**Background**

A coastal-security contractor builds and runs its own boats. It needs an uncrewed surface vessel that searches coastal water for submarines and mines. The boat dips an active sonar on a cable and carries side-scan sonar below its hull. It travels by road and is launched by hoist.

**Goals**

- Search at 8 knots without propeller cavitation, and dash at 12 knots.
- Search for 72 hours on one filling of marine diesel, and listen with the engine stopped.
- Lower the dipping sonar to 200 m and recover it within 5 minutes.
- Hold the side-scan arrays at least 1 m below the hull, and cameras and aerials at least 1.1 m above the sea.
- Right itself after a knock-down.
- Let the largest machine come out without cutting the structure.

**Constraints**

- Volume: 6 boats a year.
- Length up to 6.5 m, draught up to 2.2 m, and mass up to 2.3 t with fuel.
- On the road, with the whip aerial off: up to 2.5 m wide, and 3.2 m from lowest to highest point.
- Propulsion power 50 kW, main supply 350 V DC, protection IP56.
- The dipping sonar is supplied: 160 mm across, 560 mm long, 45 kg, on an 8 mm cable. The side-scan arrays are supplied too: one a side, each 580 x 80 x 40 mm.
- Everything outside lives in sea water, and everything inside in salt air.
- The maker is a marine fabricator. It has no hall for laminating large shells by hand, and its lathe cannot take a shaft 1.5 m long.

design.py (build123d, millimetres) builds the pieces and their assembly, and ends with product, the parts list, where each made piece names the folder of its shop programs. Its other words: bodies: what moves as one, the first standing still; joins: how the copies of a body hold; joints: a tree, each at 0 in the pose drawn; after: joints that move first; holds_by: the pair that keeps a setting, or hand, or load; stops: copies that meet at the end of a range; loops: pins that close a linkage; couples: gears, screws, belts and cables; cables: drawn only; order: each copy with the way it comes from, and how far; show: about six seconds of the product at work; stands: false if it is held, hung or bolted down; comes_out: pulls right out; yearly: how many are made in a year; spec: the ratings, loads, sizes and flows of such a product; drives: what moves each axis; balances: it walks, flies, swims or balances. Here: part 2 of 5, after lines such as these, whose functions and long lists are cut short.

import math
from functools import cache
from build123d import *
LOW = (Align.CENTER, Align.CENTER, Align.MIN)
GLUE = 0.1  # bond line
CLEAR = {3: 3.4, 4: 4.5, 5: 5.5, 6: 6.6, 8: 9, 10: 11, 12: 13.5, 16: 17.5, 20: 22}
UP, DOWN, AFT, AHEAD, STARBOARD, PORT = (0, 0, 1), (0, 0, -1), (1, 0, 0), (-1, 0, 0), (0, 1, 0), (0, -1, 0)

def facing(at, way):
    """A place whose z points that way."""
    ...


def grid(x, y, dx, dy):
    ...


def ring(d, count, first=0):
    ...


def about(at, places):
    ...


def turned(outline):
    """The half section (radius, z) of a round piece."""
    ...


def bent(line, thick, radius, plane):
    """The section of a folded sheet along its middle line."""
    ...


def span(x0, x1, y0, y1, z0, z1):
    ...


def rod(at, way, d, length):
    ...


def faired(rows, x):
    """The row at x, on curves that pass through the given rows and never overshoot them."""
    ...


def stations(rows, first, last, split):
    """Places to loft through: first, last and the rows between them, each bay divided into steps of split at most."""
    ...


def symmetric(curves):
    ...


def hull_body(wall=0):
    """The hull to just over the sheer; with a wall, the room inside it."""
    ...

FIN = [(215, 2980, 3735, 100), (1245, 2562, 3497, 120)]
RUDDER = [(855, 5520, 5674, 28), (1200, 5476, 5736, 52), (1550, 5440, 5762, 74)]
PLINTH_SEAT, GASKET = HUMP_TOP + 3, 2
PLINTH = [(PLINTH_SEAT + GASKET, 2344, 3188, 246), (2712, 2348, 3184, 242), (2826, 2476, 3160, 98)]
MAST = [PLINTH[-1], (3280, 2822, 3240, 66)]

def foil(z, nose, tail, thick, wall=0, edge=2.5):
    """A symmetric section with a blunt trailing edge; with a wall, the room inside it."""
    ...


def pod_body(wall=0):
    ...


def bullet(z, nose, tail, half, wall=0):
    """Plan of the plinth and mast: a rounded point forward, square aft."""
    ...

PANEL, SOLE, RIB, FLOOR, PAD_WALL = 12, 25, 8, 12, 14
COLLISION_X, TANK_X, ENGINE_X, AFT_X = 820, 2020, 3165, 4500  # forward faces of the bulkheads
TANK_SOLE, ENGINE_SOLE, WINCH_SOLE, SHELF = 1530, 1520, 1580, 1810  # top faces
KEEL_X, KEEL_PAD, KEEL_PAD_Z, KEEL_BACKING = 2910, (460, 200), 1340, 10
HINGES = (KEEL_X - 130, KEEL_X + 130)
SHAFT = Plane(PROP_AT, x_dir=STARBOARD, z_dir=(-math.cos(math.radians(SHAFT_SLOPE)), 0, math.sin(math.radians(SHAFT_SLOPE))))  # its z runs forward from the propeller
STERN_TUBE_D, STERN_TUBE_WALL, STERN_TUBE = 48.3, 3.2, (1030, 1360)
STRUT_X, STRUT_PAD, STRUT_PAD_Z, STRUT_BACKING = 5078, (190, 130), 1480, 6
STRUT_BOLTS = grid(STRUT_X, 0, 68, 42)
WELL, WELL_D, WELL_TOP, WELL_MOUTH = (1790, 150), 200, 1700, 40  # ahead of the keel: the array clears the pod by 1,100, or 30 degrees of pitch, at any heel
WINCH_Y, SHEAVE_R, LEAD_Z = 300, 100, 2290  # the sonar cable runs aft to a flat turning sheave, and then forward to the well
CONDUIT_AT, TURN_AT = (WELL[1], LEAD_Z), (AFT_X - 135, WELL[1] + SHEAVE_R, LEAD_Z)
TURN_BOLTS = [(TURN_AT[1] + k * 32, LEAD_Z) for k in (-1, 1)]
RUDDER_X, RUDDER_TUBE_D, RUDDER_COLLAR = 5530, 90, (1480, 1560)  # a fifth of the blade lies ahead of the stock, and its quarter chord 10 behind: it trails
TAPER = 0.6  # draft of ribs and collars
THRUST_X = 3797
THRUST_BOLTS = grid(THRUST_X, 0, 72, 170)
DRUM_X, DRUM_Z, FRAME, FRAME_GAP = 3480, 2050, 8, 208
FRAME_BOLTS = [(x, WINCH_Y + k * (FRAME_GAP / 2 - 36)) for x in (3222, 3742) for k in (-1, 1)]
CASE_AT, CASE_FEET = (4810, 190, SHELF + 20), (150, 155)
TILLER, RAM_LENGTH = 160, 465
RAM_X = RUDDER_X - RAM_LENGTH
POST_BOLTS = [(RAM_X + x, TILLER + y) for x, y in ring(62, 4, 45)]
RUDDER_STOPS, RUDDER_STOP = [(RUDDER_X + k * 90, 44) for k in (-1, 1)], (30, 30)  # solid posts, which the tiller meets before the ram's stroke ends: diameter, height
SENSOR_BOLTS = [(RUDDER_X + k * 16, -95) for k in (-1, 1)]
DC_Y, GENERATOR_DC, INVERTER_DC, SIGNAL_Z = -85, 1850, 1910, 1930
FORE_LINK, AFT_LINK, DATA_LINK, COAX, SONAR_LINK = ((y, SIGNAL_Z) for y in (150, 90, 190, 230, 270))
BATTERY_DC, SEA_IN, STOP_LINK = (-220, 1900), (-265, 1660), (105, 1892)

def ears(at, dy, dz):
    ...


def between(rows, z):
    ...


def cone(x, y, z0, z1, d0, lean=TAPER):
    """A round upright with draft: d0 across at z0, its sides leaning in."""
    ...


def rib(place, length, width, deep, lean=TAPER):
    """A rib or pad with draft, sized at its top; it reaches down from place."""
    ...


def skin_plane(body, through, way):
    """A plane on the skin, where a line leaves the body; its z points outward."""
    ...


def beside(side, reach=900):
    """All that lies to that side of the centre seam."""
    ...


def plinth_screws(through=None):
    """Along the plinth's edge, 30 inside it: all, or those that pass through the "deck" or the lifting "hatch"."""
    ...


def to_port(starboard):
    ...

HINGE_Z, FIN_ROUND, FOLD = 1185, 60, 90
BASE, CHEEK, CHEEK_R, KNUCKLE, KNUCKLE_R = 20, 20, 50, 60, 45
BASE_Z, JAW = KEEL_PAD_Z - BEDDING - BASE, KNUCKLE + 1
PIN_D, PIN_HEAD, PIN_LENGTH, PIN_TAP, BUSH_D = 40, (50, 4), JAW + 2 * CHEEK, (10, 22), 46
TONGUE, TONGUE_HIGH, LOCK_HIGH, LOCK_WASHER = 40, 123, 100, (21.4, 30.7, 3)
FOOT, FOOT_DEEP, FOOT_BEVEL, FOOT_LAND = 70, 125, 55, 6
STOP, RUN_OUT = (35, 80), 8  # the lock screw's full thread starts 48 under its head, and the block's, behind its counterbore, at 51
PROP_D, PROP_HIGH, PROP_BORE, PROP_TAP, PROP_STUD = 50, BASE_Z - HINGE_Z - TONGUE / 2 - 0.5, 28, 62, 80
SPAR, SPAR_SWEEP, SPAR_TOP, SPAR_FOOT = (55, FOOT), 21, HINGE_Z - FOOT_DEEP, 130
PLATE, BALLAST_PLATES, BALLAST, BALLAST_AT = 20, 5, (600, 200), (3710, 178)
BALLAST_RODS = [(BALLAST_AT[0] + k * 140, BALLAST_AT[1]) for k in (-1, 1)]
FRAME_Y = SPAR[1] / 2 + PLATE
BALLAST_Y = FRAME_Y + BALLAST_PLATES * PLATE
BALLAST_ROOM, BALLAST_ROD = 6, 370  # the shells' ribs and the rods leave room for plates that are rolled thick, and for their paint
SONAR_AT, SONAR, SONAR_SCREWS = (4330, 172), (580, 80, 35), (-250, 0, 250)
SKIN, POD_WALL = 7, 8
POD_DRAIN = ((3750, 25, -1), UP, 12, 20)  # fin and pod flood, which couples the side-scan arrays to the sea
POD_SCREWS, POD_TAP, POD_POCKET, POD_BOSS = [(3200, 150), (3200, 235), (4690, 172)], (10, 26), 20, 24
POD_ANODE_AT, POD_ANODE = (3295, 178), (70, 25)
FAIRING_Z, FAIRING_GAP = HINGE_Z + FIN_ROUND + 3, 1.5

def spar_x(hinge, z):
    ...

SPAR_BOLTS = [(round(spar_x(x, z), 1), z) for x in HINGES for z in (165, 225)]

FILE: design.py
def make_knuckle():
    """The hinge's axis is z and the tongue points along y. The heel meets the stop block when the keel is folded."""
    heel = BASE_Z - HINGE_Z - STOP[1]
    with BuildPart() as knuckle:
        with BuildSketch() as outline:
            Circle(KNUCKLE_R)
            Rectangle(TONGUE, TONGUE_HIGH, align=(Align.CENTER, Align.MIN))
            Polygon(*((k * x / 2, y) for k in (-1, 1) for x, y in ((FOOT_LAND, -FOOT_DEEP), (FOOT, FOOT_BEVEL - FOOT_DEEP), (FOOT, 0))[::k]), align=None)
            Polygon((0, 0), (-0.8 * KNUCKLE_R, 0.6 * KNUCKLE_R), (-heel, -10), (-heel, -54), (0, -54), align=None)
            fillet([v for v in outline.vertices() if 35 < v.Y < KNUCKLE_R or -60 < v.Y < -20 and v.X > -heel + 1], 11)
            fillet(outline.vertices().group_by(Axis.Y)[-1], 4)
            Circle(BUSH_D / 2, mode=Mode.SUBTRACT)
        extrude(amount=KNUCKLE)
        add(rod((-TONGUE / 2, LOCK_HIGH, KNUCKLE / 2), AFT, CLEAR[20], TONGUE), mode=Mode.SUBTRACT)
    return knuckle.part


def prop_section():
    r = PROP_D / 2
    return [(0, 0), (r - 1, 0), (r, 1), (r, PROP_HIGH - 1), (r - 1, PROP_HIGH), (0, PROP_HIGH)]


def make_transport_prop():
    with BuildPart() as prop:
        revolve(turned(prop_section()), Axis.Z)
        add([rod((0, 0, 0), UP, CLEAR[20], PROP_BORE), rod((0, 0, 0), UP, 20, PROP_TAP)], mode=Mode.SUBTRACT)
    return prop.part


def bush_section(bore, outside, length, lead=0.8):
    a, b = bore / 2, outside / 2
    return [(a + 0.5, 0), (b - lead, 0), (b, lead), (b, length - lead), (b - lead, length), (a + 0.5, length), (a, length - 0.5), (a, 0.5)]


HINGE_BUSH_SECTION, SPACER_SECTION = bush_section(PIN_D + 0.08, BUSH_D + 0.08, KNUCKLE), bush_section(CLEAR[16], 38, SPAR[1])


def make_hinge_bush():
    with BuildPart() as bush:
        revolve(turned(HINGE_BUSH_SECTION), Axis.Z)
    return bush.part


def pin_section():
    r, head = PIN_D / 2 - 0.05, PIN_HEAD[0] / 2
    return [(0, -PIN_HEAD[1]), (head - 1, -PIN_HEAD[1]), (head, 1 - PIN_HEAD[1]), (head, 0), (r, 0), (r, PIN_LENGTH - 1), (r - 1, PIN_LENGTH), (0, PIN_LENGTH)]


def make_hinge_pin():
    with BuildPart() as pin:
        revolve(turned(pin_section()), Axis.Z)
        add(rod((0, 0, PIN_LENGTH), DOWN, *PIN_TAP), mode=Mode.SUBTRACT)
    return pin.part


def make_pin_cap():
    with BuildPart() as cap:
        with BuildSketch():
            Circle(PIN_HEAD[0] / 2)
            Circle(CLEAR[10] / 2, mode=Mode.SUBTRACT)
        extrude(amount=3)
    return cap.part


SPAR_LENGTH = round((SPAR_TOP - SPAR_FOOT) / math.cos(math.radians(SPAR_SWEEP)))
SPAR_HOLES = [round((SPAR_TOP - z) / math.cos(math.radians(SPAR_SWEEP)), 1) for _, z in SPAR_BOLTS[:2]]


def make_spar():
    """Flat bar that hangs down z from its mitred top."""
    half, rise = SPAR[0] / 2, SPAR[0] / 2 * math.tan(math.radians(SPAR_SWEEP))
    with BuildPart() as spar:
        with BuildSketch(Plane.XZ):
            Polygon((-half, rise), (-half, -SPAR_LENGTH), (half, -SPAR_LENGTH), (half, -rise), align=None)
            with Locations([(0, -s) for s in SPAR_HOLES]):
                Circle(CLEAR[12] / 2, mode=Mode.SUBTRACT)
        extrude(amount=SPAR[1] / 2, both=True)
    return spar.part


def make_pod_frame():
    """Drawn flat, in the boat's x and z."""
    x, z = SONAR_AT
    with BuildPart() as frame:
        with BuildSketch() as outline:
            Polygon((3070, 135), (3320, 80), (3990, 80), (4060, z - 50), (4720, z - 50), (4720, z + 50), (4060, z + 50), (3990, 276), (3320, 276), (3070, 255), align=None)
            fillet(outline.vertices(), 12)
            for places, d in ((SPAR_BOLTS, CLEAR[12] + 1), (BALLAST_RODS, CLEAR[16]), ([(x + dx, z) for dx in SONAR_SCREWS], CLEAR[8]), ([(x - 125, z)], 20),
                              (POD_SCREWS, CLEAR[10]), ([POD_ANODE_AT], 8)):
                with Locations(places):
                    Circle(d / 2, mode=Mode.SUBTRACT)
        extrude(amount=PLATE)
    return frame.part


def make_ballast_plate():
    with BuildPart() as plate:
        with BuildSketch():
            RectangleRounded(*BALLAST, 60)
            with Locations([(x - BALLAST_AT[0], 0) for x, _ in BALLAST_RODS]):
                Circle(CLEAR[16] / 2, mode=Mode.SUBTRACT)
        extrude(amount=PLATE)
    return plate.part


def make_frame_spacer():
    with BuildPart() as spacer:
        revolve(turned(SPACER_SECTION), Axis.Z)
    return spacer.part


# ---------------------------------------------------------------- keel: fin, pod and root fairings
def fin_body(wall=0):
    """The swept foil, with its top rounded about the hinge."""
    (z0, *low), (z1, *high) = FIN
    row = lambda z: [z, *(a + (b - a) * (z - z0) / (z1 - z0) for a, b in zip(low, high))]
    r = FIN_ROUND - wall
    with BuildPart() as fin:
        with BuildSketch(Plane.YZ.offset(2400)):
            with BuildLine():
                Polyline((r + 4, HINGE_Z - 40), (r + 4, 0), (-r - 4, 0), (-r - 4, HINGE_Z - 40))
                Bezier((r + 4, HINGE_Z - 40), (r, HINGE_Z + 15), (0.6 * r, HINGE_Z + 0.96 * r), (0, HINGE_Z + r))
                Bezier((-r - 4, HINGE_Z - 40), (-r, HINGE_Z + 15), (-0.6 * r, HINGE_Z + 0.96 * r), (0, HINGE_Z + r))
            make_face()
        extrude(amount=1500, dir=AFT)
        add(Solid.make_loft([foil(*row(z), wall) for z in (z0 + wall, z1 + 10)]), mode=Mode.INTERSECT)
    return fin.part


@cache
def fin_outside():
    with BuildPart() as fin:
        add(fin_body())
        for x, length, z in ((HINGES[0], PIN_LENGTH + 34, HINGE_Z - 55), (HINGES[1], PIN_LENGTH + 34, HINGE_Z - 55), (KEEL_X, 18, HINGE_Z + 8)):
            add(rib(facing((x, -2, z + 100), PORT), length, 200, 80, 1), mode=Mode.SUBTRACT)
    return fin.part


@cache
def fin_inside():
    """The room in the starboard skin, less a landing rib on each spar."""
    with BuildPart() as room:
        add(fin_body(SKIN))
        for x in HINGES:
            add(rib(Pos(spar_x(x, 700), SPAR[1] / 2 + GLUE, 700) * Rot(0, -SPAR_SWEEP, 0) * Rot(90, 0, 0), 10, 680, 50, 1), mode=Mode.SUBTRACT)
        add(pod_body(-GLUE))
    return room.part


@cache
def make_fin_starboard():
    with BuildPart() as skin:
        add(fin_outside())
        add(fin_inside(), mode=Mode.SUBTRACT)
        add(beside(1), mode=Mode.INTERSECT)
    return skin.part


def make_fin_port():
    return to_port(make_fin_starboard())


def pod_pegs(d, start):
    """A cone with draft about each of the pod's screws, from start to beyond the starboard skin."""
    return [cone(0, 0, 0, 130, d, -TAPER).moved(facing((x, start, z), STARBOARD)) for x, z in POD_SCREWS]


def pod_threads():
    return [((x, -FRAME_Y, z), PORT, *POD_TAP) for x, z in POD_SCREWS]


@cache
def pod_outside(side):
    """The starboard shell has a pocket for each screw's head."""
    with BuildPart() as pod:
        add(pod_body())
        if side > 0:
            add(pod_pegs(POD_POCKET, FRAME_Y + POD_WALL), mode=Mode.SUBTRACT)
    return pod.part


@cache
def pod_inside(side):
    """The room in a shell, drawn to starboard: open to the fin, with two ribs that stop short of the ballast and three bosses that bear on the frame."""
    with BuildPart() as room:
        add(pod_body(POD_WALL))
        add(rib(facing((3220, SPAR[1] / 2 + 3, 325), STARBOARD), 380, 150, SPAR[1] / 2 + 7, 1))
        for k in (-1, 1):
            add(rib(facing((BALLAST_AT[0] + k * 215, BALLAST_Y + BALLAST_ROOM, BALLAST_AT[1]), PORT), 10, 120, 90, 1), mode=Mode.SUBTRACT)
        add(pod_pegs(POD_POCKET + 2 * POD_WALL if side > 0 else POD_BOSS, FRAME_Y), mode=Mode.SUBTRACT)
        if side < 0:
            add([rod((x, FRAME_Y, z), STARBOARD, 8.5, round(skin_plane(pod_body(), (x, 0, z), STARBOARD).origin.Y) - FRAME_Y - POD_WALL) for x, z in POD_SCREWS])
    return room.part


def pod_holes(side):
    (x, y, z), *drain = POD_DRAIN
    return [((x, side * y, z), *drain)] + [((x, FRAME_Y + POD_WALL, z), PORT, CLEAR[10], POD_WALL + 5) for x, z in POD_SCREWS if side > 0]


def pod_shell(side):
    with BuildPart() as blank:
        add(pod_outside(side))
        add(pod_inside(side), mode=Mode.SUBTRACT)
        add(beside(1), mode=Mode.INTERSECT)
    with BuildPart() as shell:
        add(blank.part if side > 0 else blank.part.mirror(Plane.XZ))
        add([rod(*hole) for hole in pod_holes(side) + pod_threads() * (side < 0)], mode=Mode.SUBTRACT)
    return shell.part


def make_pod_starboard():
    return pod_shell(1)


def make_pod_port():
    return pod_shell(-1)


def fairing(first, last):
    """A length of the stub between hull and fin: a cup that is open at the top. It stands clear of the hull, so that the keel's load passes it by."""
    stub = (2600, 3470, 112)
    with BuildPart() as cup:
        extrude(Face(foil(FAIRING_Z, *stub, edge=4)), amount=120, dir=UP)
        add(span(first, last, -100, 100, FAIRING_Z, FAIRING_Z + 120), mode=Mode.INTERSECT)
        add(Solid.extrude(Face(foil(FAIRING_Z + 6, *stub, wall=6)), (0, 0, 120)) & span(first + 6, last - 6, -100, 100, FAIRING_Z, 1500), mode=Mode.SUBTRACT)
        add(span(KEEL_X - KEEL_PAD[0] / 2 - 1, KEEL_X + KEEL_PAD[0] / 2 + 1, -100, 100, BASE_Z - GLUE, 1500), mode=Mode.SUBTRACT)
        if first < KEEL_X < last:
            add(span(KEEL_X - 9, KEEL_X + 9, -20, 40, FAIRING_Z, FAIRING_Z + 6), mode=Mode.SUBTRACT)
        else:
            add(hull_body().moved(Pos(0, 0, -FAIRING_GAP)), mode=Mode.SUBTRACT)
    return cup.part


def make_nose_fairing():
    return fairing(2500, HINGES[0] - PIN_LENGTH / 2 - 6)


def make_middle_fairing():
    return fairing(HINGES[0] + PIN_LENGTH / 2 + 6, HINGES[1] - PIN_LENGTH / 2 - 6)


def make_tail_fairing():
    return fairing(HINGES[1] + PIN_LENGTH / 2 + 6, 3600)


# ---------------------------------------------------------------- shaft line; lengths run forward from the propeller's middle
SHAFT_D, SHAFT_JOINT = 35, 1453  # one straight length from the propeller to a muff inboard, ahead of the seal
MUFF, MUFF_SLIT, MUFF_SCREWS, MUFF_SEAT = (65, 90), 1, [(k * 24.5, s) for k in (-1, 1) for s in (-33, -12, 12, 33)], 9
MUFF_KEY, MUFF_KEYS_AT = (10, 8, 36, 12.5), (SHAFT_JOINT - 23, SHAFT_JOINT + 23)
HUB, HUB_D, HUB_SMALL, BLADES = 80, 58, 27, 5  # ISO 4566 taper 1:10
# 14 knots need about 2.3 kN, and in such a dash these narrow blades cavitate. At the sonar's search speed of 9 knots (1.1 kN, 1,540 rpm) their cambered sections meet the flow
# within 1 degree: the suction peak is 0.62 of the stagnation pressure at 0.7 R and 0.46 at radius 120, where cavitation starts at 0.86 and 0.53.
PROP_PITCH = 325  # from nose to tail
BLADE = [(20, 50, 15, 0.4, 3), (48, 61, 12, 1.4, 3), (70, 68, 9.6, 1.8, 1.2), (92, 70, 8, 1.9, 0.8), (120, 62, 5, 1.4, 0.8), (130, 46, 3, 0.8, 0.8)]  # radius, chord, thickness, camber, trailing edge
SHAFT_END, PROP_RELIEF, PROP_KEY = -84, (-38, -32), (10, 8, 56, 11.5)  # key: wide, high, long, floor from the axis
BOSS, BOSS_D, STRUT_BORE, PALM = (70, 210), 62, 48, 20
STRUT_LEG = [(1195, 5088, 5186, 20), (STRUT_PAD_Z - 8, 5018, 5138, 38)]  # z, leading edge, trailing edge, thickness
STRUT_SET_SCREWS = (100, 180)
SEAL, TUBE_BEARING, THRUST_AT = (1325, 1403), 100, 1518  # the bearing in the stern tube, the strut and its floors keep the shaft's whirl above the top speed
THRUST_WEB, THRUST_PLATE = (260, 128, 15), 8
SHIM, SHIFT_HOLE, FOOT_WASHER = 2, 13.5, (10.5, 20, 2)  # thrust frame and motor are lined up on shims and chocks, and shift 1.7 each way in their holes
BEARING, HOUSING_BOLTS = (30, 62, 23.8), ring(98, 4, 45)  # 3206
THRUST_COLLAR = (38, 12)  # the 3206 asks for an abutment of 35.6 to 38.7; the nut's 15 kN give 51 MPa on it
COUPLING, COUPLING_SEAT, COUPLING_KEY = (1605, 1660, 1675, 1730), 28, (8, 7, 50, 10)
COUPLING_KEY_AT, BEARING_NUT_AT = COUPLING[1] - 28, THRUST_AT + BEARING[2] - 1
MOTOR_FACE, MOTOR, MOTOR_SHAFT, ROTOR_D = 1740, (260, 300), 32, 130


def keyway(key, at):
    """A round-ended key, or its seat, along z on the +x side."""
    wide, high, long, floor = key
    with BuildPart() as seat:
        with BuildSketch(Plane((floor, 0, at), x_dir=UP, z_dir=AFT)):
            SlotOverall(long, wide)
        extrude(amount=high)
    return seat.part


def make_tail_shaft():
    """Bought ready machined, as it is longer than the lathe."""
    r, small, (a, b) = SHAFT_D / 2, HUB_SMALL / 2, PROP_RELIEF
    with BuildPart() as shaft:
        revolve(turned([(0, SHAFT_END), (10, SHAFT_END), (12, SHAFT_END + 2), (12, a), (10, a), (10, b), (small + (b + HUB / 2) / 20, b), (r, HUB / 2),
                        (r, SHAFT_JOINT - 1), (r - 1, SHAFT_JOINT), (0, SHAFT_JOINT)]), Axis.Z)
        add([keyway(PROP_KEY, 0), keyway(MUFF_KEY, MUFF_KEYS_AT[0])], mode=Mode.SUBTRACT)
    return shaft.part


def inner_shaft_section():
    r, seat, nut, end = SHAFT_D / 2, BEARING[0] / 2, BEARING_NUT_AT, COUPLING[1]
    collar, back = THRUST_COLLAR[0] / 2, THRUST_AT - THRUST_COLLAR[1]
    return [(0, SHAFT_JOINT), (r - 1, SHAFT_JOINT), (r, SHAFT_JOINT + 1), (r, back - 3), (collar, back), (collar, THRUST_AT - 0.3), (collar - 0.3, THRUST_AT),
            (seat + 0.005, THRUST_AT), (seat + 0.005, nut - 3), (seat - 1.2, nut - 3), (seat - 1.2, nut),
            (seat, nut), (seat, nut + 11), (COUPLING_SEAT / 2 - 0.01, nut + 12), (COUPLING_SEAT / 2 - 0.01, end - 1), (COUPLING_SEAT / 2 - 1, end), (0, end)]


def make_inner_shaft():
    with BuildPart() as shaft:
        revolve(turned(inner_shaft_section()), Axis.Z)
        add([keyway(MUFF_KEY, MUFF_KEYS_AT[1]), keyway(COUPLING_KEY, COUPLING_KEY_AT)], mode=Mode.SUBTRACT)
    return shaft.part


def blade_section(radius, stock=0):
    """An elliptic nose and a parabolic tail on a parabolic camber line, set to the pitch of a left-handed screw."""
    chord, thick, camber, edge = faired(BLADE, radius)
    a = math.atan(PROP_PITCH / (2 * math.pi * radius))
    along, back = Vector(0, -math.cos(a), math.sin(a)), Vector(0, math.sin(a), math.cos(a))
    nose = [(math.cos(t), (chord / 2 + stock) * math.cos(t), (thick / 2 + stock) * math.sin(t)) for t in map(math.radians, range(15, 91, 15))]
    tail = [(u, u * chord / 2, thick / 2 + stock - (thick - edge) / 2 * u * u) for u in (-0.25, -0.5, -0.75, -1)]
    side = lambda k: [Vector(radius, 0, 0) + along * x + back * (camber * (1 - u * u) + k * half) for u, x, half in nose + tail]
    points = [*side(1)[::-1], Vector(radius, 0, 0) + along * (chord / 2 + stock), *side(-1)]
    return Wire([Edge.make_spline(points, parameters=list(range(len(points)))), Edge.make_line(points[-1], points[0])])


def blade(first=BLADE[0][0], last=BLADE[-1][0], stock=0):
    """From that radius to that, along x."""
    return Solid.make_loft([blade_section(radius, stock) for radius in stations(BLADE, first, last, 12)])


def round_hub(shape):
    return [shape.rotate(Axis.Z, 360 * (k + 0.5) / BLADES) for k in range(BLADES)]


def propeller_casting(stock=0):
    with BuildPart() as casting:
        Cylinder(HUB_D / 2, HUB + 2 * stock)
        add(round_hub(blade()))
        fillet([e for e in casting.edges() if e.geom_type == GeomType.BSPLINE and e.length > 20 and abs(math.hypot(*tuple(e @ 0.5)[:2]) - HUB_D / 2) < 0.01], 3)
    return casting.part


def make_propeller():
    with BuildPart() as propeller:
        add(propeller_casting())
        Cone(HUB_SMALL / 2, SHAFT_D / 2, HUB, mode=Mode.SUBTRACT)
        add(span(0, PROP_KEY[3] + PROP_KEY[1] + 0.3, -PROP_KEY[0] / 2, PROP_KEY[0] / 2, -HUB / 2, HUB / 2), mode=Mode.SUBTRACT)
    return propeller.part


def strut_foot():
    """The leg's fillet on the boss, which ends at the boss's chamfers."""
    with BuildPart() as foot:
        add(rod(SHAFT.origin, SHAFT.z_dir, BOSS_D, 2 * BOSS[1]))
        add(Solid.make_loft([foil(*row) for row in STRUT_LEG]))
        fillet(foot.edges(Select.NEW).filter_by(GeomType.BSPLINE), 4)
        add(rod(SHAFT.offset(BOSS[0] + 4).origin, SHAFT.z_dir, BOSS_D + 16, BOSS[1] - BOSS[0] - 8), mode=Mode.INTERSECT)
    return foot.part


def strut_casting(stock=0):
    """Palm, swept leg and boss, with draft from the centre plane."""
    top, (length, width) = STRUT_PAD_Z + stock, STRUT_PAD
    palm = lambda y, d: Wire.make_polygon([(STRUT_X + k * (length / 2 - d), y, z) for k, z in ((-1, top - d * bool(stock)), (1, top - d * bool(stock)), (1, STRUT_PAD_Z - PALM + d), (-1, STRUT_PAD_Z - PALM + d))])
    r = BOSS_D / 2
    with BuildPart() as strut:
        add(Solid.make_loft([palm(-width / 2, 1.4), palm(0, 0), palm(width / 2, 1.4)], True))
        add(Solid.make_loft([foil(*row) for row in STRUT_LEG]))
        fillet([e for e in strut.edges() if e.length > 50 and abs(e.center().Y) < 20 and STRUT_PAD_Z - PALM - 1 < e.center().Z < STRUT_PAD_Z - PALM + 1 and e.geom_type != GeomType.LINE], 4)
        revolve((SHAFT * turned([(0, BOSS[0] - 2), (r - 3, BOSS[0]), (r, BOSS[0] + 4), (r, BOSS[1] - 4), (r - 3, BOSS[1]), (0, BOSS[1] + 2)])).faces(), Axis(SHAFT.origin, SHAFT.z_dir))
        add(strut_foot())
    return strut.part


def make_strut():
    with BuildPart() as strut:
        add(strut_casting())
        add(rod(SHAFT.offset(BOSS[0] - 5).origin, SHAFT.z_dir, STRUT_BORE, 150), mode=Mode.SUBTRACT)
        add([rod(SHAFT.offset(s).origin, STARBOARD, 6, BOSS_D) for s in STRUT_SET_SCREWS], mode=Mode.SUBTRACT)
        add([rod((x, y, STRUT_PAD_Z), DOWN, 12, PALM + 2) for x, y in STRUT_BOLTS], mode=Mode.SUBTRACT)
    return strut.part


def make_strut_backing():
    with BuildPart() as plate:
        with BuildSketch():
            RectangleRounded(STRUT_PAD[0] - 16, STRUT_PAD[1], 15)
            with Locations([(x - STRUT_X, y) for x, y in STRUT_BOLTS]):
                Circle(CLEAR[12] / 2, mode=Mode.SUBTRACT)
        extrude(amount=STRUT_BACKING)
    return plate.part


def make_stern_tube():
    with BuildPart() as tube:
        Cylinder(STERN_TUBE_D / 2, STERN_TUBE[1] - STERN_TUBE[0], align=LOW)
        Hole(STERN_TUBE_D / 2 - STERN_TUBE_WALL)
    return tube.part


def housing_section():
    bore, deep = BEARING[1] / 2, BEARING[2]
    return [(bore + 0.8, 0), (59, 0), (60, 1), (60, 11), (59, 12), (40, 12), (40, deep + 5), (39, deep + 6), (27, deep + 6), (27, deep), (bore, deep), (bore, 0.8)]


def make_thrust_housing():
    with BuildPart() as housing:
        revolve(turned(housing_section()), Axis.Z)
        with Locations(HOUSING_BOLTS):
            Hole(CLEAR[8] / 2)
    return housing.part


def make_thrust_web():
    """Stands square to the shaft, and closes the bearing's housing."""
    with BuildPart() as web:
        with BuildSketch():
            RectangleRounded(*THRUST_WEB[:2], 3)
            Circle(27, mode=Mode.SUBTRACT)
            with Locations(HOUSING_BOLTS):
                Circle(4, mode=Mode.SUBTRACT)
        extrude(amount=THRUST_WEB[2])
    return web.part


def make_thrust_cheek():
    """Hangs from the sole by a folded foot; the other is the same piece, turned round."""
    y, foot, low, half = (THRUST_WEB[0] + THRUST_PLATE) / 2, WINCH_SOLE + SHIM + THRUST_PLATE / 2, 1398, 92
    with BuildPart() as cheek:
        extrude(bent([(y, low), (y, foot), (y + 52, foot)], THRUST_PLATE, 1.5 * THRUST_PLATE, Plane.YZ), amount=half, both=True)
        with BuildSketch(Plane.XZ):
            Polygon(*((k * x, z) for k in (1, -1) for x, z in ((32, low), (half, WINCH_SOLE - 50), (half, foot + 10))[::k]), align=None)
        extrude(amount=200, both=True, mode=Mode.INTERSECT)
        add([rod((x - THRUST_X, v, WINCH_SOLE + SHIM), UP, SHIFT_HOLE, THRUST_PLATE) for x, v in THRUST_BOLTS if v > 0], mode=Mode.SUBTRACT)
    return cheek.part


# ---------------------------------------------------------------- rudder
RUDDER_WALL, RUDDER_TIP, RUDDER_ROOT, HELM = 5, 872, (1482, 1507), 35
# the stock passes the lower bush without a step: full helm at 14 knots in the slipstream, 2.7 kN m, gives 127 MPa, and asks 275 N m of the ram
STOCK_D, STOCK_TAPER_Z, STOCK_FOOT, STOCK_HEAD, STOCK_TAP = 60, 1470, (24, 1130), 40, (12, 24)
TUBE_Z, RUDDER_BUSH, LIP_SEAL, WASHER = (1501.5, SHELF + 5), (70, 50), (STOCK_D, 75, 8), 4
TILLER_Z, TILLER_THICK, TILLER_KEY = TUBE_Z[1] + WASHER, 55, (12, 8, 50, 15)
# The tiller's slit hub is clamped on the stock, and its screw lies in a groove of the stock: the rudder can't drop until that screw is right out
CLAMP_Y, CLAMP_SEAT, CLAMP_BORE, CLAMP_SLIT, CLAMP_FREE, CLAMP_GROOVE = -22, 20, 18, 2, 4, (33, 11)
RAM_Z, RAM_EYE = TILLER_Z + TILLER_THICK + 12.5, 24
TANG, POST_TAP, RUDDER_TUBE_BORE, BUSH_PROUD = 6, (12, 22), 65, 9  # the blade's root stops on the lower bush
SADDLE, SADDLE_Y, SADDLE_BOND = 30, 8, 0.4  # each skin is bonded to the stock on a saddle along its whole taper, clear of the tang's weld; the bond line is thickest halfway, where that weld bows the stock
FOIL = [(0, 862, 5518, 5678, 34), (280, 775, 5578, 5652, 10)]  # y, z, leading edge, trailing edge, thickness
SCARF_EDGE, SCARF, FOIL_TONGUE, FOIL_BOND = 1.5, 120, 60, 0.3  # the skins thin down to this edge round the foil's tongue, which has nearly the blade's whole thickness
SENSOR_Z = TILLER_Z + TILLER_THICK + 14


def rudder_body(wall=0):
    """The blade, between a tip and a root that are drafted from the centre plane; the room inside is open at the tip."""
    limits = lambda y, d: Wire.make_polygon([(5400, y, RUDDER_TIP + d - 2 * wall), (5800, y, RUDDER_TIP + d - 2 * wall), (5800, y, RUDDER_ROOT[1] + 3 - d - wall), (5400, y, RUDDER_ROOT[0] - 3 - d - wall)])
    return Solid.make_loft([foil(*row, wall) for row in RUDDER]) & Solid.make_loft([limits(-45, 0.8), limits(0, 0), limits(45, 0.8)], True)


def tip_prism(wall, high):
    """The blade's section at its tip, less that wall, from the middle of the foil to so high above the tip."""
    return Solid.extrude(Face(foil(FOIL[0][1], *between(RUDDER[:2], RUDDER_TIP)[1:], wall)), (0, 0, RUDDER_TIP + high - FOIL[0][1]))


@cache
def rudder_inside():
    """The room in the starboard skin, with the foil's socket, the stock's saddle and a rib that lands on the tang."""
    (foot, low), high = STOCK_FOOT, RUDDER_ROOT[1]
    seat = [(foot / 2 + GLUE, low), ((foot + STOCK_D) / 4 + SADDLE_BOND, (low + STOCK_TAPER_Z) / 2), (STOCK_D / 2 + GLUE, STOCK_TAPER_Z)]
    with BuildPart() as room:
        add(rudder_body(RUDDER_WALL))
        add(tip_prism(SCARF_EDGE, SCARF))
        add(rib(facing((RUDDER_X, SADDLE_Y, (low + 2 + high) / 2), PORT), SADDLE, high - low - 2, 30, 1), mode=Mode.SUBTRACT)
        add(Solid.make_loft([Wire.make_circle(r, Plane((RUDDER_X, 0, z))) for r, z in seat]))
        add(rod((RUDDER_X, 0, STOCK_TAPER_Z), UP, STOCK_D + 2 * GLUE, high - STOCK_TAPER_Z))
        add(rib(facing((RUDDER_X + 75, TANG / 2 + GLUE, 1190), PORT), 8, 480, 34, 1), mode=Mode.SUBTRACT)
    return room.part


@cache
def make_rudder_starboard():
    with BuildPart() as skin:
        add(rudder_body())
        add(rudder_inside(), mode=Mode.SUBTRACT)
        add(beside(1), mode=Mode.INTERSECT)
    return skin.part


def make_rudder_port():
    return to_port(make_rudder_starboard())


def make_tip_foil():
    """Two drooping wings, with a tongue that is bonded into the blade."""
    rows = [(-FOIL[1][0], *FOIL[1][1:]), *FOIL]
    with BuildPart() as wings:
        add(Solid.make_loft([Pos(0, y, z) * Rot(90, 0, 0) * foil(0, nose, tail, thick, edge=1) for y, z, nose, tail, thick in rows], True))
        add(rudder_body(), mode=Mode.SUBTRACT)
        add(tip_prism(SCARF_EDGE + FOIL_BOND, FOIL_TONGUE))
    return wings.part


def stock_section():
    r, head, top = STOCK_D / 2 - 0.03, STOCK_HEAD / 2 - 0.035, TILLER_Z + TILLER_THICK - 0.5
    groove, (low, high) = CLAMP_GROOVE[0] / 2, (TILLER_Z + (TILLER_THICK + k * CLAMP_GROOVE[1]) / 2 for k in (-1, 1))
    return [(0, STOCK_FOOT[1]), (STOCK_FOOT[0] / 2, STOCK_FOOT[1]), (r, STOCK_TAPER_Z), (r, TILLER_Z - 1.5), (r - 0.8, TILLER_Z), (head, TILLER_Z),
            (head, low), (groove, low), (groove, high), (head, high), (head, top - 1), (head - 1, top), (0, top)]


def make_rudder_stock():
    with BuildPart() as stock:
        revolve(turned(stock_section()), Axis.Z)
        add(rod((0, 0, stock_section()[-1][1]), DOWN, *STOCK_TAP), mode=Mode.SUBTRACT)
        add(keyway(TILLER_KEY, TILLER_Z + TILLER_THICK / 2), mode=Mode.SUBTRACT)
    return stock.part


def make_rudder_tang():
    """Drawn flat; its front edge follows the stock's taper."""
    foot, z = STOCK_FOOT[0] / 2, STOCK_FOOT[1]
    high = 1440
    edge = foot + (STOCK_D / 2 - foot) * (high - z) / (STOCK_TAPER_Z - z)
    with BuildPart() as tang:
        with BuildSketch():
            Polygon((edge, high), (foot, z), (-foot, z), (20, 935), (90, 935), (135, high), align=None)
        extrude(amount=TANG)
    return tang.part


def rudder_tube_section():
    r, seat, seal, (low, top) = RUDDER_TUBE_D / 2, RUDDER_BUSH[0] / 2, LIP_SEAL[1] / 2, TUBE_Z
    at = lambda z: r - (z - RUDDER_COLLAR[0]) * math.tan(math.radians(TAPER))
    seals, neck = top - 2 * LIP_SEAL[2], low + RUDDER_BUSH[1] - BUSH_PROUD
    return [(seat + 0.5, low), (at(low), low), (r - 1, RUDDER_COLLAR[0] + 1 / math.tan(math.radians(TAPER))), (r - 1, top - 1), (r - 2, top), (seal + 0.5, top), (seal, top - 0.5), (seal, seals), (seat, seals),
            (seat, seals - RUDDER_BUSH[1]), (RUDDER_TUBE_BORE / 2, seals - RUDDER_BUSH[1]), (RUDDER_TUBE_BORE / 2, neck), (seat, neck), (seat, low + 0.5)]


def make_rudder_tube():
    with BuildPart() as tube:
        revolve(turned(rudder_tube_section()), Axis.Z)
    return tube.part


# the bushes lie against shoulders, and their bore leaves room for the press and for swelling in water
RUDDER_BUSH_SECTION, WASHER_SECTION = bush_section(STOCK_D + 0.3, RUDDER_BUSH[0] + 0.09, RUDDER_BUSH[1]), bush_section(STOCK_D + 0.3, 86, WASHER, 0.5)


def make_rudder_bush():
    with BuildPart() as bush:
        revolve(turned(RUDDER_BUSH_SECTION), Axis.Z)
    return bush.part


def make_carrier_washer():
    with BuildPart() as washer:
        revolve(turned(WASHER_SECTION), Axis.Z)
    return washer.part

def tiller_blank():
    a = math.asin((40 - 22) / TILLER)
    with BuildPart() as tiller:
        with BuildSketch():
            with BuildLine():
                hub = CenterArc((0, 0), 40, 180 - math.degrees(a), 180 + 2 * math.degrees(a))
                end = CenterArc((0, TILLER), 22, math.degrees(a), 180 - 2 * math.degrees(a))
                Line(hub @ 1, end @ 0)
                Line(end @ 1, hub @ 0)
            make_face()
            Circle(STOCK_HEAD / 2, mode=Mode.SUBTRACT)
            Rectangle(TILLER_KEY[3] + TILLER_KEY[1] + 0.3, TILLER_KEY[0], align=(Align.MIN, Align.CENTER), mode=Mode.SUBTRACT)
        extrude(amount=TILLER_THICK)
    return tiller.part


def make_tiller():
    seat = Vector(-CLAMP_SEAT, CLAMP_Y, TILLER_THICK / 2)
    with BuildPart() as tiller:
        add(tiller_blank())
        add(rod((0, TILLER, TILLER_THICK), DOWN, *POST_TAP), mode=Mode.SUBTRACT)
        add([rod(seat, AHEAD, CLAMP_BORE, 30), rod(seat, AFT, CLEAR[10], CLAMP_SEAT + CLAMP_FREE), rod(seat, AFT, 10, CLAMP_SEAT + 40)], mode=Mode.SUBTRACT)
        add(span(-CLAMP_SLIT / 2, CLAMP_SLIT / 2, -50, 0, 0, TILLER_THICK), mode=Mode.SUBTRACT)
    return tiller.part


def post_section():
    top = TILLER_Z + TILLER_THICK - SHELF
    return [(0, 0), (39, 0), (40, 1), (40, 9), (39, 10), (20, 10), (20, top - 1), (19, top), (0, top)]


def make_ram_post():
    with BuildPart() as post:
        revolve(turned(post_section()), Axis.Z)
        add(rod((0, 0, post_section()[-1][1]), DOWN, *POST_TAP), mode=Mode.SUBTRACT)
        with Locations([(x - RAM_X, y - TILLER) for x, y in POST_BOLTS]):
            Hole(CLEAR[8] / 2)
    return post.part


RUDDER_STOP_SECTION = bush_section(CLEAR[12], *RUDDER_STOP)


def make_rudder_stop():
    with BuildPart() as stop:
        revolve(turned(RUDDER_STOP_SECTION), Axis.Z)
    return stop.part


def make_sensor_bracket():
    t, top = 3, SENSOR_Z + 22 - SHELF
    with BuildPart() as bracket:
        extrude(bent([(-110, t / 2), (-72, t / 2), (-72, top + t / 2), (28, top + t / 2)], t, 4, Plane.YZ), amount=30, both=True)
        add([rod((x - RUDDER_X, y, 0), UP, CLEAR[8], t) for x, y in SENSOR_BOLTS] + [rod((x, 0, top), UP, CLEAR[4], t) for x in (-16, 16)], mode=Mode.SUBTRACT)
    return bracket.part


# ---------------------------------------------------------------- mast
MAST_WALL, MAST_CAP, PLINTH_BASE, MAST_PULL = 6, 8, 15, 22
PLATFORM, PLATFORM_Z = (2812, 3576, 168, 25), MAST[1][0]  # nose, tail, half width, thickness
TOP = PLATFORM_Z + PLATFORM[3]
LAMP_X, WEATHER_X, WHIP_X, STALKS, STALK, EYE_AT = 2882, 3083, 3224, [(3298, k * 118) for k in (-1, 1)], (28, 208), (3264, 44)
CAMERA, CAMERA_AT = (3244, 3490, 64, 88), (3376, 3206)  # box: from, to, half width, depth; lenses: x, z
CAMERA_SCREWS = [(x, 0) for x in (3300, 3462)]
MAST_CABLE_Z, STALK_BORE, INSERT_D = 3240, 8, 25
GASKET_SHEET = 2.5  # squeezed by 20%
DRAINS, BASE_GAP = [(k * 20, PLINTH[0][0] + 9) for k in (-1, 1)], 90  # for spray that enters with the air
STOP_AT = (120, 2645)  # stop button on the plinth's aft face
AIR_HOLES = grid(0, 2990, 24, 24) + grid(0, 2990, 24, 72) + grid(0, 2990, 24, 120)  # in the mast's aft face


def aft_face(rows, y, z):
    """A point on the square aft face between two rows, and the way into it."""
    lean = (rows[1][2] - rows[0][2]) / (rows[1][0] - rows[0][0])
    return (between(rows, z)[2], y, z), tuple(Vector(-1, 0, lean).normalized())


def mast_room(z0, z1, wall=MAST_WALL):
    return Solid.make_loft([bullet(*between(MAST, z), wall) for z in (z0, z1)], True)


def plinth_outside():
    """With a spigot that locates the mast."""
    z, _, tail, _ = MAST[0]
    with BuildPart() as plinth:
        add(Solid.make_loft([bullet(*row) for row in PLINTH], True))
        add(mast_room(z - 1, z + 25, MAST_WALL + 2 * GLUE).split(Plane((tail - 8, 0, z), z_dir=(-1, 0, -0.05))))
    return plinth.part


def plinth_inside():
    z, nose, tail, half = MAST[0]
    rows = [(*between(PLINTH[:2], PLINTH[0][0] - 1), MAST_WALL), (*between(PLINTH[:2], PLINTH[1][0] - 3), MAST_WALL), (*between(PLINTH[1:], z - MAST_CAP), 10)]
    with BuildPart() as room:
        add(Solid.make_loft([bullet(*row) for row in rows], True))
        add(Solid.make_loft([bullet(z - 10, nose - 6, tail, half, 15), bullet(z + 30, nose + 21, tail - 2, half - 3, 15)], True))
    return room.part


def plinth_holes():
    return [(*aft_face(PLINTH[:2], *at), d, 16) for places, d in (([STOP_AT], 22.5), (DRAINS, 10)) for at in places]


def make_plinth():
    with BuildPart() as plinth:
        add(plinth_outside())
        add(plinth_inside(), mode=Mode.SUBTRACT)
        add([rod(*hole) for hole in plinth_holes()], mode=Mode.SUBTRACT)
    return plinth.part


def plinth_opening():
    return Face(bullet(0, PLINTH[0][1] + 70, *PLINTH[0][2:], 52))


def make_plinth_base():
    """A rim that is open aft, to the drains. The mast lifts off the air valve and the junction box, which stand on the deck"""
    with BuildPart() as base:
        with BuildSketch() as outline:
            add(Face(bullet(0, *between(PLINTH[:2], PLINTH[0][0] + PLINTH_BASE)[1:], MAST_WALL + GLUE)))
            add(plinth_opening(), mode=Mode.SUBTRACT)
            with Locations((PLINTH[0][2], 0)):
                Rectangle(200, BASE_GAP, mode=Mode.SUBTRACT)
            fillet([v for v in outline.vertices() if PLINTH[0][2] - 55 < v.X < PLINTH[0][2] - 45 and abs(v.Y) > BASE_GAP], 8)
            with Locations(plinth_screws()):
                Circle(3, mode=Mode.SUBTRACT)
        extrude(amount=PLINTH_BASE, dir=UP)
    return base.part


def make_plinth_gasket():
    with BuildPart() as gasket:
        with BuildSketch():
            add(Face(bullet(0, *PLINTH[0][1:], 2)))
            add(plinth_opening(), mode=Mode.SUBTRACT)
            with Locations(plinth_screws()):
                Circle(CLEAR[6] / 2, mode=Mode.SUBTRACT)
        extrude(amount=GASKET_SHEET, dir=UP)
    return gasket.part


def mast_outside():
    return Solid.make_loft([bullet(*row) for row in MAST], True)


def mast_inside():
    return mast_room(MAST[0][0] - 1, PLATFORM_Z - MAST_CAP)


def mast_holes():
    holes = [((x, 0, PLATFORM_Z), DOWN, 9, 14) for x in (LAMP_X, WEATHER_X, WHIP_X)]
    return holes + [(*aft_face(MAST, y, z), 34, 22) for y, z in AIR_HOLES] + [(*aft_face(MAST, 0, MAST_CABLE_Z), 30, 20)]


def make_mast():
    with BuildPart() as mast:
        add(mast_outside())
        add(mast_inside(), mode=Mode.SUBTRACT)
        add([rod(*hole) for hole in mast_holes()], mode=Mode.SUBTRACT)
    return mast.part


INSERTS = [(LAMP_X, 0), (WEATHER_X, 0), (WHIP_X, 0), EYE_AT, *STALKS]
PLATFORM_HOLES = [(INSERTS, INSERT_D, False), (CAMERA_SCREWS, 6, True)]


def make_platform():
    nose, tail, half, thick = PLATFORM
    with BuildPart() as platform:
        with BuildSketch():
            add(Face(symmetric([[Vector(nose, 0), Vector(nose, 70), Vector(nose + 240, half), Vector(nose + 450, half)], [Vector(nose + 450, half), Vector(tail - 130, half), Vector(tail, 105), Vector(tail, 0)]])))
            for places, d, _ in PLATFORM_HOLES:
                with Locations(places):
                    Circle(d / 2, mode=Mode.SUBTRACT)
        extrude(amount=thick, dir=UP)
    return platform.part


def insert_section():
    r, high = INSERT_D / 2 - GLUE, PLATFORM[3]
    return [(0, 0), (r - 0.5, 0), (r, 0.5), (r, high - 0.5), (r - 0.5, high), (0, high)]


def make_platform_insert():
    """Bonded in, with an M16 thread for a fitting"""
    with BuildPart() as insert:
        revolve(turned(insert_section()), Axis.Z)
        Hole(8)
    return insert.part


def stalk_section():
    """M16 at both ends, and bored for the aerial's lead."""
    r, high = STALK[0] / 2, STALK[1]
    return [(STALK_BORE / 2, -20), (7, -20), (8, -19), (8, -4), (6.5, -4), (6.5, 0), (r - 0.5, 0), (r, 0.5), (r, high - 0.5), (r - 0.5, high), (6.5, high), (6.5, high + 4), (8, high + 4), (8, high + 15), (7, high + 16), (STALK_BORE / 2, high + 16)]


def make_antenna_stalk():
    with BuildPart() as stalk:
        revolve(turned(stalk_section()), Axis.Z)
    return stalk.part


def make_camera_housing():
    first, last, half, deep = CAMERA
    x, z = CAMERA_AT
    with BuildPart() as housing:
        with BuildSketch(Plane.XZ) as side:
            Polygon((first, PLATFORM_Z), (first, PLATFORM_Z - deep + 14), (first + 60, PLATFORM_Z - deep), (last - 14, PLATFORM_Z - deep), (last, PLATFORM_Z), align=None)
            fillet(side.vertices().sort_by(Axis.Y)[:3], 8)
        extrude(amount=half, both=True)
        add(rod((x, -half - 20, z), STARBOARD, 72, 2 * half + 40))
        add(span(first + 4, last - 16, 4 - half, half - 4, PLATFORM_Z - deep + 18, PLATFORM_Z), mode=Mode.SUBTRACT)
        add([rod((*at, PLATFORM_Z - deep + 10), UP, 16, deep - 10) for at in CAMERA_SCREWS])
        add([rod((*at, PLATFORM_Z), DOWN, CLEAR[6], deep + 1) for at in CAMERA_SCREWS], mode=Mode.SUBTRACT)
        add([rod((*at, PLATFORM_Z - deep - 1), UP, 12, 19) for at in CAMERA_SCREWS], mode=Mode.SUBTRACT)
        add(rod((x, -half - 20, z), STARBOARD, 48.2, 2 * half + 40), mode=Mode.SUBTRACT)
        add(rod((first, 0, MAST_CABLE_Z), AFT, 30, 5), mode=Mode.SUBTRACT)
        add([rod((STALKS[0][0], k * half, PLATFORM_Z - 22), (0, -k, 0), 7, 5) for k in (-1, 1)], mode=Mode.SUBTRACT)
    return housing.part


# ---------------------------------------------------------------- sonar winch and wet trunk
DRUM, DRUM_FLANGE, DRUM_WOUND, FLANGE = (250, 160), 500, 440, 6  # barrel: across, between flanges
# Of the cable's 250 m, 4 lie in the lead and 240 are paid out, so 7 dead turns stay on the barrel. Its tail leaves by a slot in the flange, is clamped outside, and goes on through the axle.
BARREL_WALL, CABLE_SLOT, FLANGE_HOLES = 5, ((-25, DRUM[0] / 2 + 7), 80, 11), ring(168, 3)
CABLE_CLAMP_AT, CABLE_CLAMP, CABLE_GROOVE = (-100, 0), (32, 60, 10), 7  # the groove squeezes the cable by an eighth
CABLE_CLAMP_SCREWS = grid(*CABLE_CLAMP_AT, 10, 20)
DRUM_SHAFT, DRUM_KEY, AXLE_D = 40, (12, 8, 70, 15), 35
HUB_LONG = 75
GEARBOX_BOLTS, UNIT_BOLTS = ring(130, 4, 45), grid(0, 0, 46, 46)
WIND_X, WIND_RODS, WIND_RAM_Z, WIND_TRAVEL, WIND_ROD_D, CARRIAGE = 3790, (2115, 2205), 2160, 82, 16, (50, 44)
CARRIAGE_TOP, ROLLER_D, GUIDE_BOLTS, GUIDE_TAP, GUIDE_FLANGE = WIND_RODS[1] + 25, 30, [(k * 12, WIND_RAM_Z + 22) for k in (-1, 1)], (6, 14), 5  # bolts: y, z
WIND_BOLTS, ROD_TAP = ears((WIND_X, WIND_RAM_Z), 28, 0), (8, 18)
TRUNK, TRUNK_WALL, TRUNK_LID = (1620, 2055), 8, 10
SHEAVE_WIDE, LOAD_PIN, SHEAVE_JAW, BRACKET, BRACKET_BASE, WIPER_D = 42, 20, 44, 5, 8, 24
SHEAVE_AT = (WELL[0] + SHEAVE_R, WELL[1], LEAD_Z - SHEAVE_R)
KEEPER_D, KEEPER_R = 12, SHEAVE_R + 18  # two pins stand 2 off each sheave's rim, so that a slack cable stays in its groove
HEAD_KEEPERS, TURN_KEEPERS = ([ring(2 * KEEPER_R, 1, a)[0] for a in angles] for angles in ((105, 165), (-35, 35)))
TURN_BASE = (110, 66)
CONDUIT_X, CONDUIT = TANK_X - 11, (22, 25, 1180)  # bore, outside, length; it carries the cable through the engine bay, and keeps that bay's bulkheads tight
TRUNK_BOLTS, STOWED_AT = ears(WELL, 58, 0), (WELL[0], WELL[1] + 58)
PAD, SONAR_CABLE, ARRAY, DEPTH = (170, 52), 8, (160, 560), 240000
PAD_Z, PAD_TAP, PAD_BORE = TRUNK[1] - TRUNK_LID - PAD[1], (8, 24), 25
NOSE_SLOPE = math.tan(math.radians(30))  # the array's top is a cone, which leads it into the well and centres it in the pad
NOSE = (ARRAY[0] / 2 - SONAR_CABLE) * NOSE_SLOPE
ARRAY_TOP = PAD_Z + NOSE
BRACE_Z, BRACE_WIDE = 1990, 190


def winch_frame(side):
    """A side plate with its feet folded under the drum: side -1 carries the gear motor, 1 the bearing. Its y counts from the drum's middle."""
    y, foot, fore, aft = side * (FRAME_GAP + FRAME) / 2, WINCH_SOLE + FRAME / 2, 3208, 3762
    with BuildPart() as frame:
        extrude(bent([(y - side * 62, foot), (y, foot), (y, 2400)], FRAME, 1.5 * FRAME, Plane.YZ.offset(fore)), amount=700, dir=AFT)
        with BuildSketch(Plane.XZ) as outline:
            Polygon((fore, 1500), (3276, 1500), (3276, 1690), (3620, 1690), (3620, 1500), (aft, 1500), (aft, 1720), (WIND_X + 50, 2080), (WIND_X + 50, CARRIAGE_TOP - 3), (WIND_X - 50, CARRIAGE_TOP - 3),
                    (DRUM_X - 90, DRUM_Z + 100), (fore, 1720), align=None)
            fillet([v for v in outline.vertices() if v.Y > 1600], 25)
            with Locations((3500, 1830)):
                SlotOverall(260, 130, mode=Mode.SUBTRACT)
            holes = [(GEARBOX_BOLTS, CLEAR[10]), ([(0, 0)], 100.4)] if side < 0 else [(UNIT_BOLTS, CLEAR[12]), ([(0, 0)], 50)]
            for places, d in holes:
                with Locations([(DRUM_X + u, DRUM_Z + v) for u, v in places]):
                    Circle(d / 2, mode=Mode.SUBTRACT)
            holes = [([(WIND_X, z) for z in WIND_RODS], CLEAR[8])] + [(WIND_BOLTS, 6), ([(WIND_X, WIND_RAM_Z)], 22)] * (side < 0)
            for places, d in holes:
                with Locations(places):
                    Circle(d / 2, mode=Mode.SUBTRACT)
        extrude(amount=200, both=True, mode=Mode.INTERSECT)
        add([rod((x, v - WINCH_Y, WINCH_SOLE), UP, CLEAR[10], FRAME) for x, v in FRAME_BOLTS], mode=Mode.SUBTRACT)
    return frame.part


def make_drive_frame():
    return winch_frame(-1)


def make_bearing_frame():
    return winch_frame(1)


def make_drum_barrel():
    with BuildPart() as barrel:
        Cylinder(DRUM[0] / 2, DRUM[1])
        Hole(DRUM[0] / 2 - BARREL_WALL)
    return barrel.part


def make_drum_flange():
    with BuildPart() as flange:
        with BuildSketch():
            Circle(DRUM_FLANGE / 2)
            Circle(35.15, mode=Mode.SUBTRACT)
            with Locations(FLANGE_HOLES):
                Circle(20, mode=Mode.SUBTRACT)
            with Locations(CABLE_SLOT[0]):
                SlotOverall(*CABLE_SLOT[1:], mode=Mode.SUBTRACT)
            with Locations(CABLE_CLAMP_SCREWS):
                Circle(2.5, mode=Mode.SUBTRACT)
            with PolarLocations(182, 12):
                Circle(20, mode=Mode.SUBTRACT)
        extrude(amount=FLANGE)
    return flange.part


def make_cable_clamp():
    """Its groove, on z = 0, lies on the flange."""
    wide, long, thick = CABLE_CLAMP
    with BuildPart() as clamp:
        Box(wide, long, thick, align=LOW)
        with BuildSketch(Plane.XZ):
            with Locations((0, CABLE_GROOVE - SONAR_CABLE)):
                SlotOverall(2 * SONAR_CABLE, SONAR_CABLE, 90)
        extrude(amount=long, both=True, mode=Mode.SUBTRACT)
        add([rod((*at, 0), UP, CLEAR[5], thick) for at in about(CABLE_CLAMP_AT, CABLE_CLAMP_SCREWS)], mode=Mode.SUBTRACT)
    return clamp.part


def hub_section(bore):
    """From the flange's outer face inward: a collar outside, a spigot through it."""
    return [(44, -10), (45, -9), (45, 0), (35, 0), (35, HUB_LONG - 1), (34, HUB_LONG), (bore / 2, HUB_LONG)]


def drive_hub_section():
    return [(DRUM_SHAFT / 2 + 0.8, -10), *hub_section(DRUM_SHAFT), (DRUM_SHAFT / 2, -9.2)]


def make_drum_hub():
    with BuildPart() as hub:
        revolve(turned(drive_hub_section()), Axis.Z)
        add(span(0, DRUM_KEY[3] + DRUM_KEY[1] + 0.3, -DRUM_KEY[0] / 2, DRUM_KEY[0] / 2, -10, HUB_LONG), mode=Mode.SUBTRACT)
    return hub.part


def axle_section():
    """Bored for the cable's way to the slip ring."""
    r = AXLE_D / 2 - 0.03
    return [(7, -72), (r - 1, -72), (r, -71), (r, -27.5), (20, -27.5), (20, -10), *hub_section(14)[:4], (35, 19), (34, 20), (7, 20)]


def make_drum_axle():
    with BuildPart() as axle:
        revolve(turned(axle_section()), Axis.Z)
    return axle.part


def guide_rod_section():
    r = WIND_ROD_D / 2
    return [(0, 0), (r - 0.8, 0), (r, 0.8), (r, FRAME_GAP - 0.8), (r - 0.8, FRAME_GAP), (0, FRAME_GAP)]


def make_guide_rod():
    with BuildPart() as guide:
        revolve(turned(guide_rod_section()), Axis.Z)
        add([rod((0, 0, 0), UP, *ROD_TAP), rod((0, 0, FRAME_GAP), DOWN, *ROD_TAP)], mode=Mode.SUBTRACT)
    return guide.part


def guide_threads():
    return [((CARRIAGE[0] / 2, y, z - WIND_RAM_Z), AHEAD, *GUIDE_TAP) for y, z in GUIDE_BOLTS]


def make_fairlead():
    """The level wind's carriage, which bears the roller guide; its origin lies on the ram's axis."""
    long, wide = CARRIAGE
    with BuildPart() as block:
        add(span(-long / 2, long / 2, -wide / 2, wide / 2, WIND_RODS[0] - WIND_RAM_Z - 20, CARRIAGE_TOP - WIND_RAM_Z))
        add([rod((0, -wide / 2, z - WIND_RAM_Z), STARBOARD, d, wide) for z, d in ((WIND_RODS[0], WIND_ROD_D + 0.5), (WIND_RODS[1], WIND_ROD_D + 0.5), (WIND_RAM_Z, 10))], mode=Mode.SUBTRACT)
        add([rod(*hole) for hole in guide_threads()], mode=Mode.SUBTRACT)
    return block.part


def trunk_radius(z):
    """On its outside."""
    return WELL_D / 2 + 10 + GLUE + TRUNK_WALL - (z - 1300) * math.tan(math.radians(TAPER))


def trunk_body(wall):
    """A bell that is bonded over the hull's collar."""
    low, top = (TRUNK[0] - 1, TRUNK[1] - TRUNK_LID) if wall else TRUNK
    return cone(0, 0, low, top, 2 * (trunk_radius(low) - wall))


TRUNK_HOLES = [((x - WELL[0], y - WELL[1], TRUNK[1]), DOWN, d, 20) for x, y, d in [(*WELL, 16), (*STOWED_AT, 13), *((*p, CLEAR[8]) for p in TRUNK_BOLTS)]]


def make_trunk():
    with BuildPart() as trunk:
        add(trunk_body(0))
        add(trunk_body(TRUNK_WALL), mode=Mode.SUBTRACT)
        add([rod(*hole) for hole in TRUNK_HOLES], mode=Mode.SUBTRACT)
    return trunk.part


def make_trunk_brace():
    """Takes the cable's pull from the top of the trunk to the tank bulkhead."""
    with BuildPart() as brace:
        with BuildSketch():
            with Locations((TANK_X - GLUE, WELL[1])):
                Rectangle(TANK_X - WELL[0] - 65, BRACE_WIDE, align=(Align.MAX, Align.CENTER))
            with Locations(WELL):
                Circle(round(trunk_radius(BRACE_Z) + GLUE, 2), mode=Mode.SUBTRACT)
        extrude(amount=SOLE)
    return brace.part


def pad_section():
    r, high, seat, bore = PAD[0] / 2, PAD[1], ARRAY[0] / 2, PAD_BORE / 2 + 0.5
    return [(seat, 0), (r - 2, 0), (r, 2), (r, high - 1), (r - 1, high), (bore, high), (bore, (seat - bore) * NOSE_SLOPE)]


def make_docking_pad():
    with BuildPart() as pad:
        revolve(turned(pad_section()), Axis.Z)
        for places, d, deep in ((TRUNK_BOLTS, *PAD_TAP), ([STOWED_AT], 12, PAD[1])):
            add([rod((*at, PAD[1]), DOWN, d, deep) for at in about(WELL, places)], mode=Mode.SUBTRACT)
    return pad.part


def make_sheave_base():
    with BuildPart() as base:
        with BuildSketch():
            RectangleRounded(160, SHEAVE_JAW + 2 * BRACKET + 12, 5)
            for places, d in (([WELL], WIPER_D), (TRUNK_BOLTS, CLEAR[8])):
                with Locations(about(WELL, places)):
                    Circle(d / 2, mode=Mode.SUBTRACT)
        extrude(amount=BRACKET_BASE)
    return base.part


def cheek_plate(corners, foot, keepers):
    """Drawn flat about its sheave's pin; the two corners of its foot are welded to a base."""
    with BuildPart() as cheek:
        with BuildSketch() as outline:
            Polygon(*foot, *corners, align=None)
            fillet([v for v in outline.vertices() if all(math.dist((v.X, v.Y), p) > 0.01 for p in foot)], 14)
            Circle(LOAD_PIN / 2 + 0.15, mode=Mode.SUBTRACT)
            with Locations(keepers):
                Circle(KEEPER_D / 2 + 0.1, mode=Mode.SUBTRACT)
        extrude(amount=BRACKET)
    return cheek.part


def make_sheave_cheek():
    """Stands on the trunk, about the cable's fall."""
    low = TRUNK[1] + BRACKET_BASE - SHEAVE_AT[2]
    return cheek_plate([(-24, low + 30), (42, -16), (42, 20), (-14, 130), (-48, 130), (-134, 44), (-176, low + 30)], [(-176, low), (-24, low)], HEAD_KEEPERS)


def make_turning_cheek():
    aft, half = AFT_X - BRACKET_BASE - TURN_AT[0], TURN_BASE[0] / 2 - 5
    return cheek_plate([(108, 86), (80, 86), (-32, 22), (-32, -22), (80, -86), (108, -86)], [(aft, -half), (aft, half)], TURN_KEEPERS)


def make_turning_base():
    """Its second copy backs the bulkhead."""
    with BuildPart() as base:
        with BuildSketch():
            RectangleRounded(*TURN_BASE, 5)
            with Locations(about(TURN_AT[1:], TURN_BOLTS)):
                Circle(CLEAR[12] / 2, mode=Mode.SUBTRACT)
        extrude(amount=BRACKET_BASE)
    return base.part


def make_keeper():
    with BuildPart() as keeper:
        Cylinder(KEEPER_D / 2, SHEAVE_JAW + 2 * BRACKET)
    return keeper.part


def sheave_section():
    a, root, rim, w = LOAD_PIN / 2 + 0.1, SHEAVE_R - SONAR_CABLE / 2, SHEAVE_R + 10, SHEAVE_WIDE / 2
    return [(a + 0.5, -w), (rim - 1, -w), (rim, 1 - w), (rim, -15), (root, -3), (root, 3), (rim, 15), (rim, w - 1), (rim - 1, w), (a + 0.5, w), (a, w - 0.5), (a, 0.5 - w)]


def make_sheave():
    with BuildPart() as sheave:
        revolve(turned(sheave_section()), Axis.Z)
    return sheave.part


# ---------------------------------------------------------------- control case and safety board
CASE, CASE_WALL, CASE_BEND, CASE_COVER, CASE_FOOT = (380, 260, 150), 6, 8, 3, 168
CASE_RIM, CASE_RIM_OUT = 8, 12  # the case is welded tight, and its cover is screwed to the rim on a gasket, outside the walls
CASE_GLANDS = [(-1, y - CASE_AT[1], z - CASE_AT[2]) for y, z in (AFT_LINK, FORE_LINK, DATA_LINK, COAX, SONAR_LINK, STOP_LINK)] + [(1, y, SIGNAL_Z - CASE_AT[2]) for y in (-100, 15, 55, 95)]  # end, y, z
BOARD, BOARD_AT, STANDOFF = (170, 100, 2), (91, -62), 10
BOARD_PLUGS = {"supply": (47, -38), "ram": (47, 40), "field": (-66, 0), "autopilot": (-38, -38), "computers": (71, 12), "winch bay": (10, 40)}
BOARD_HOLES = grid(0, 0, BOARD[0] / 2 - 5, BOARD[1] / 2 - 5) + ears((22, 0), 0, 37)
COMPUTERS = {"Autopilot": ((-88, -58), (130, 100, 44)), "Sonar processor": ((-88, 58), (130, 100, 44)), "Radio and switch": ((88, 58), (130, 100, 44))}
COMPUTER_SCREWS = [p for at, size in COMPUTERS.values() for p in ears(at, size[0] / 2 + 7, 0)]
COVER_SCREWS = [(x, k * (CASE[1] / 2 + 5.5)) for x in (-180, -90, 0, 90, 180) for k in (-1, 1)] + grid(0, 0, CASE[0] / 2 + 5.5, 45)
COVER_Z = CASE[2] + CASE_RIM + GASKET


def make_case_tray():
    (length, width, high), t = CASE, CASE_WALL
    x = (length - t) / 2
    with BuildPart() as tray:
        extrude(bent([(-x, high), (-x, t / 2), (x, t / 2), (x, high)], t, CASE_BEND, Plane.XZ), amount=width / 2, both=True)
        add(span(18 - length / 2, length / 2 - 18, -CASE_FOOT, CASE_FOOT, 0, t))
        for places, d in ((grid(0, 0, *CASE_FEET), CLEAR[8]), (COMPUTER_SCREWS, 4), ([(BOARD_AT[0] + u, BOARD_AT[1] + v) for u, v in BOARD_HOLES], 3)):
            add([rod((*at, 0), UP, d, t) for at in places], mode=Mode.SUBTRACT)
        add([rod((end * length / 2, y, z), (-end, 0, 0), 20, t) for end, y, z in CASE_GLANDS], mode=Mode.SUBTRACT)
    return tray.part


def make_case_side():
    """Drawn flat; it stands in the tray."""
    with BuildPart() as side:
        with BuildSketch() as outline:
            Rectangle(CASE[0] - 2 * CASE_WALL - 0.2, CASE[2] - CASE_WALL, align=(Align.CENTER, Align.MIN))
            fillet(outline.vertices().group_by(Axis.Y)[0], CASE_BEND + 0.5)
        extrude(amount=CASE_WALL)
    return side.part


def case_top(thick, hole, window):
    with BuildPart() as plate:
        with BuildSketch():
            RectangleRounded(CASE[0] + 2 * CASE_RIM_OUT, CASE[1] + 2 * CASE_RIM_OUT, 8)
            if window:
                RectangleRounded(CASE[0] - 2 * CASE_WALL, CASE[1] - 2 * CASE_WALL, 3, mode=Mode.SUBTRACT)
            with Locations(COVER_SCREWS):
                Circle(hole / 2, mode=Mode.SUBTRACT)
        extrude(amount=thick)
    return plate.part


def make_case_rim():
    return case_top(CASE_RIM, 4, True)


def make_case_gasket():
    return case_top(GASKET_SHEET, CLEAR[4], True)


def make_case_cover():
    return case_top(CASE_COVER, CLEAR[4], False)


def make_safety_board():
    with BuildPart() as board:
        with BuildSketch():
            Rectangle(*BOARD[:2])
            with Locations(BOARD_HOLES):
                Circle(1.6, mode=Mode.SUBTRACT)
        extrude(amount=BOARD[2])
    return board.part
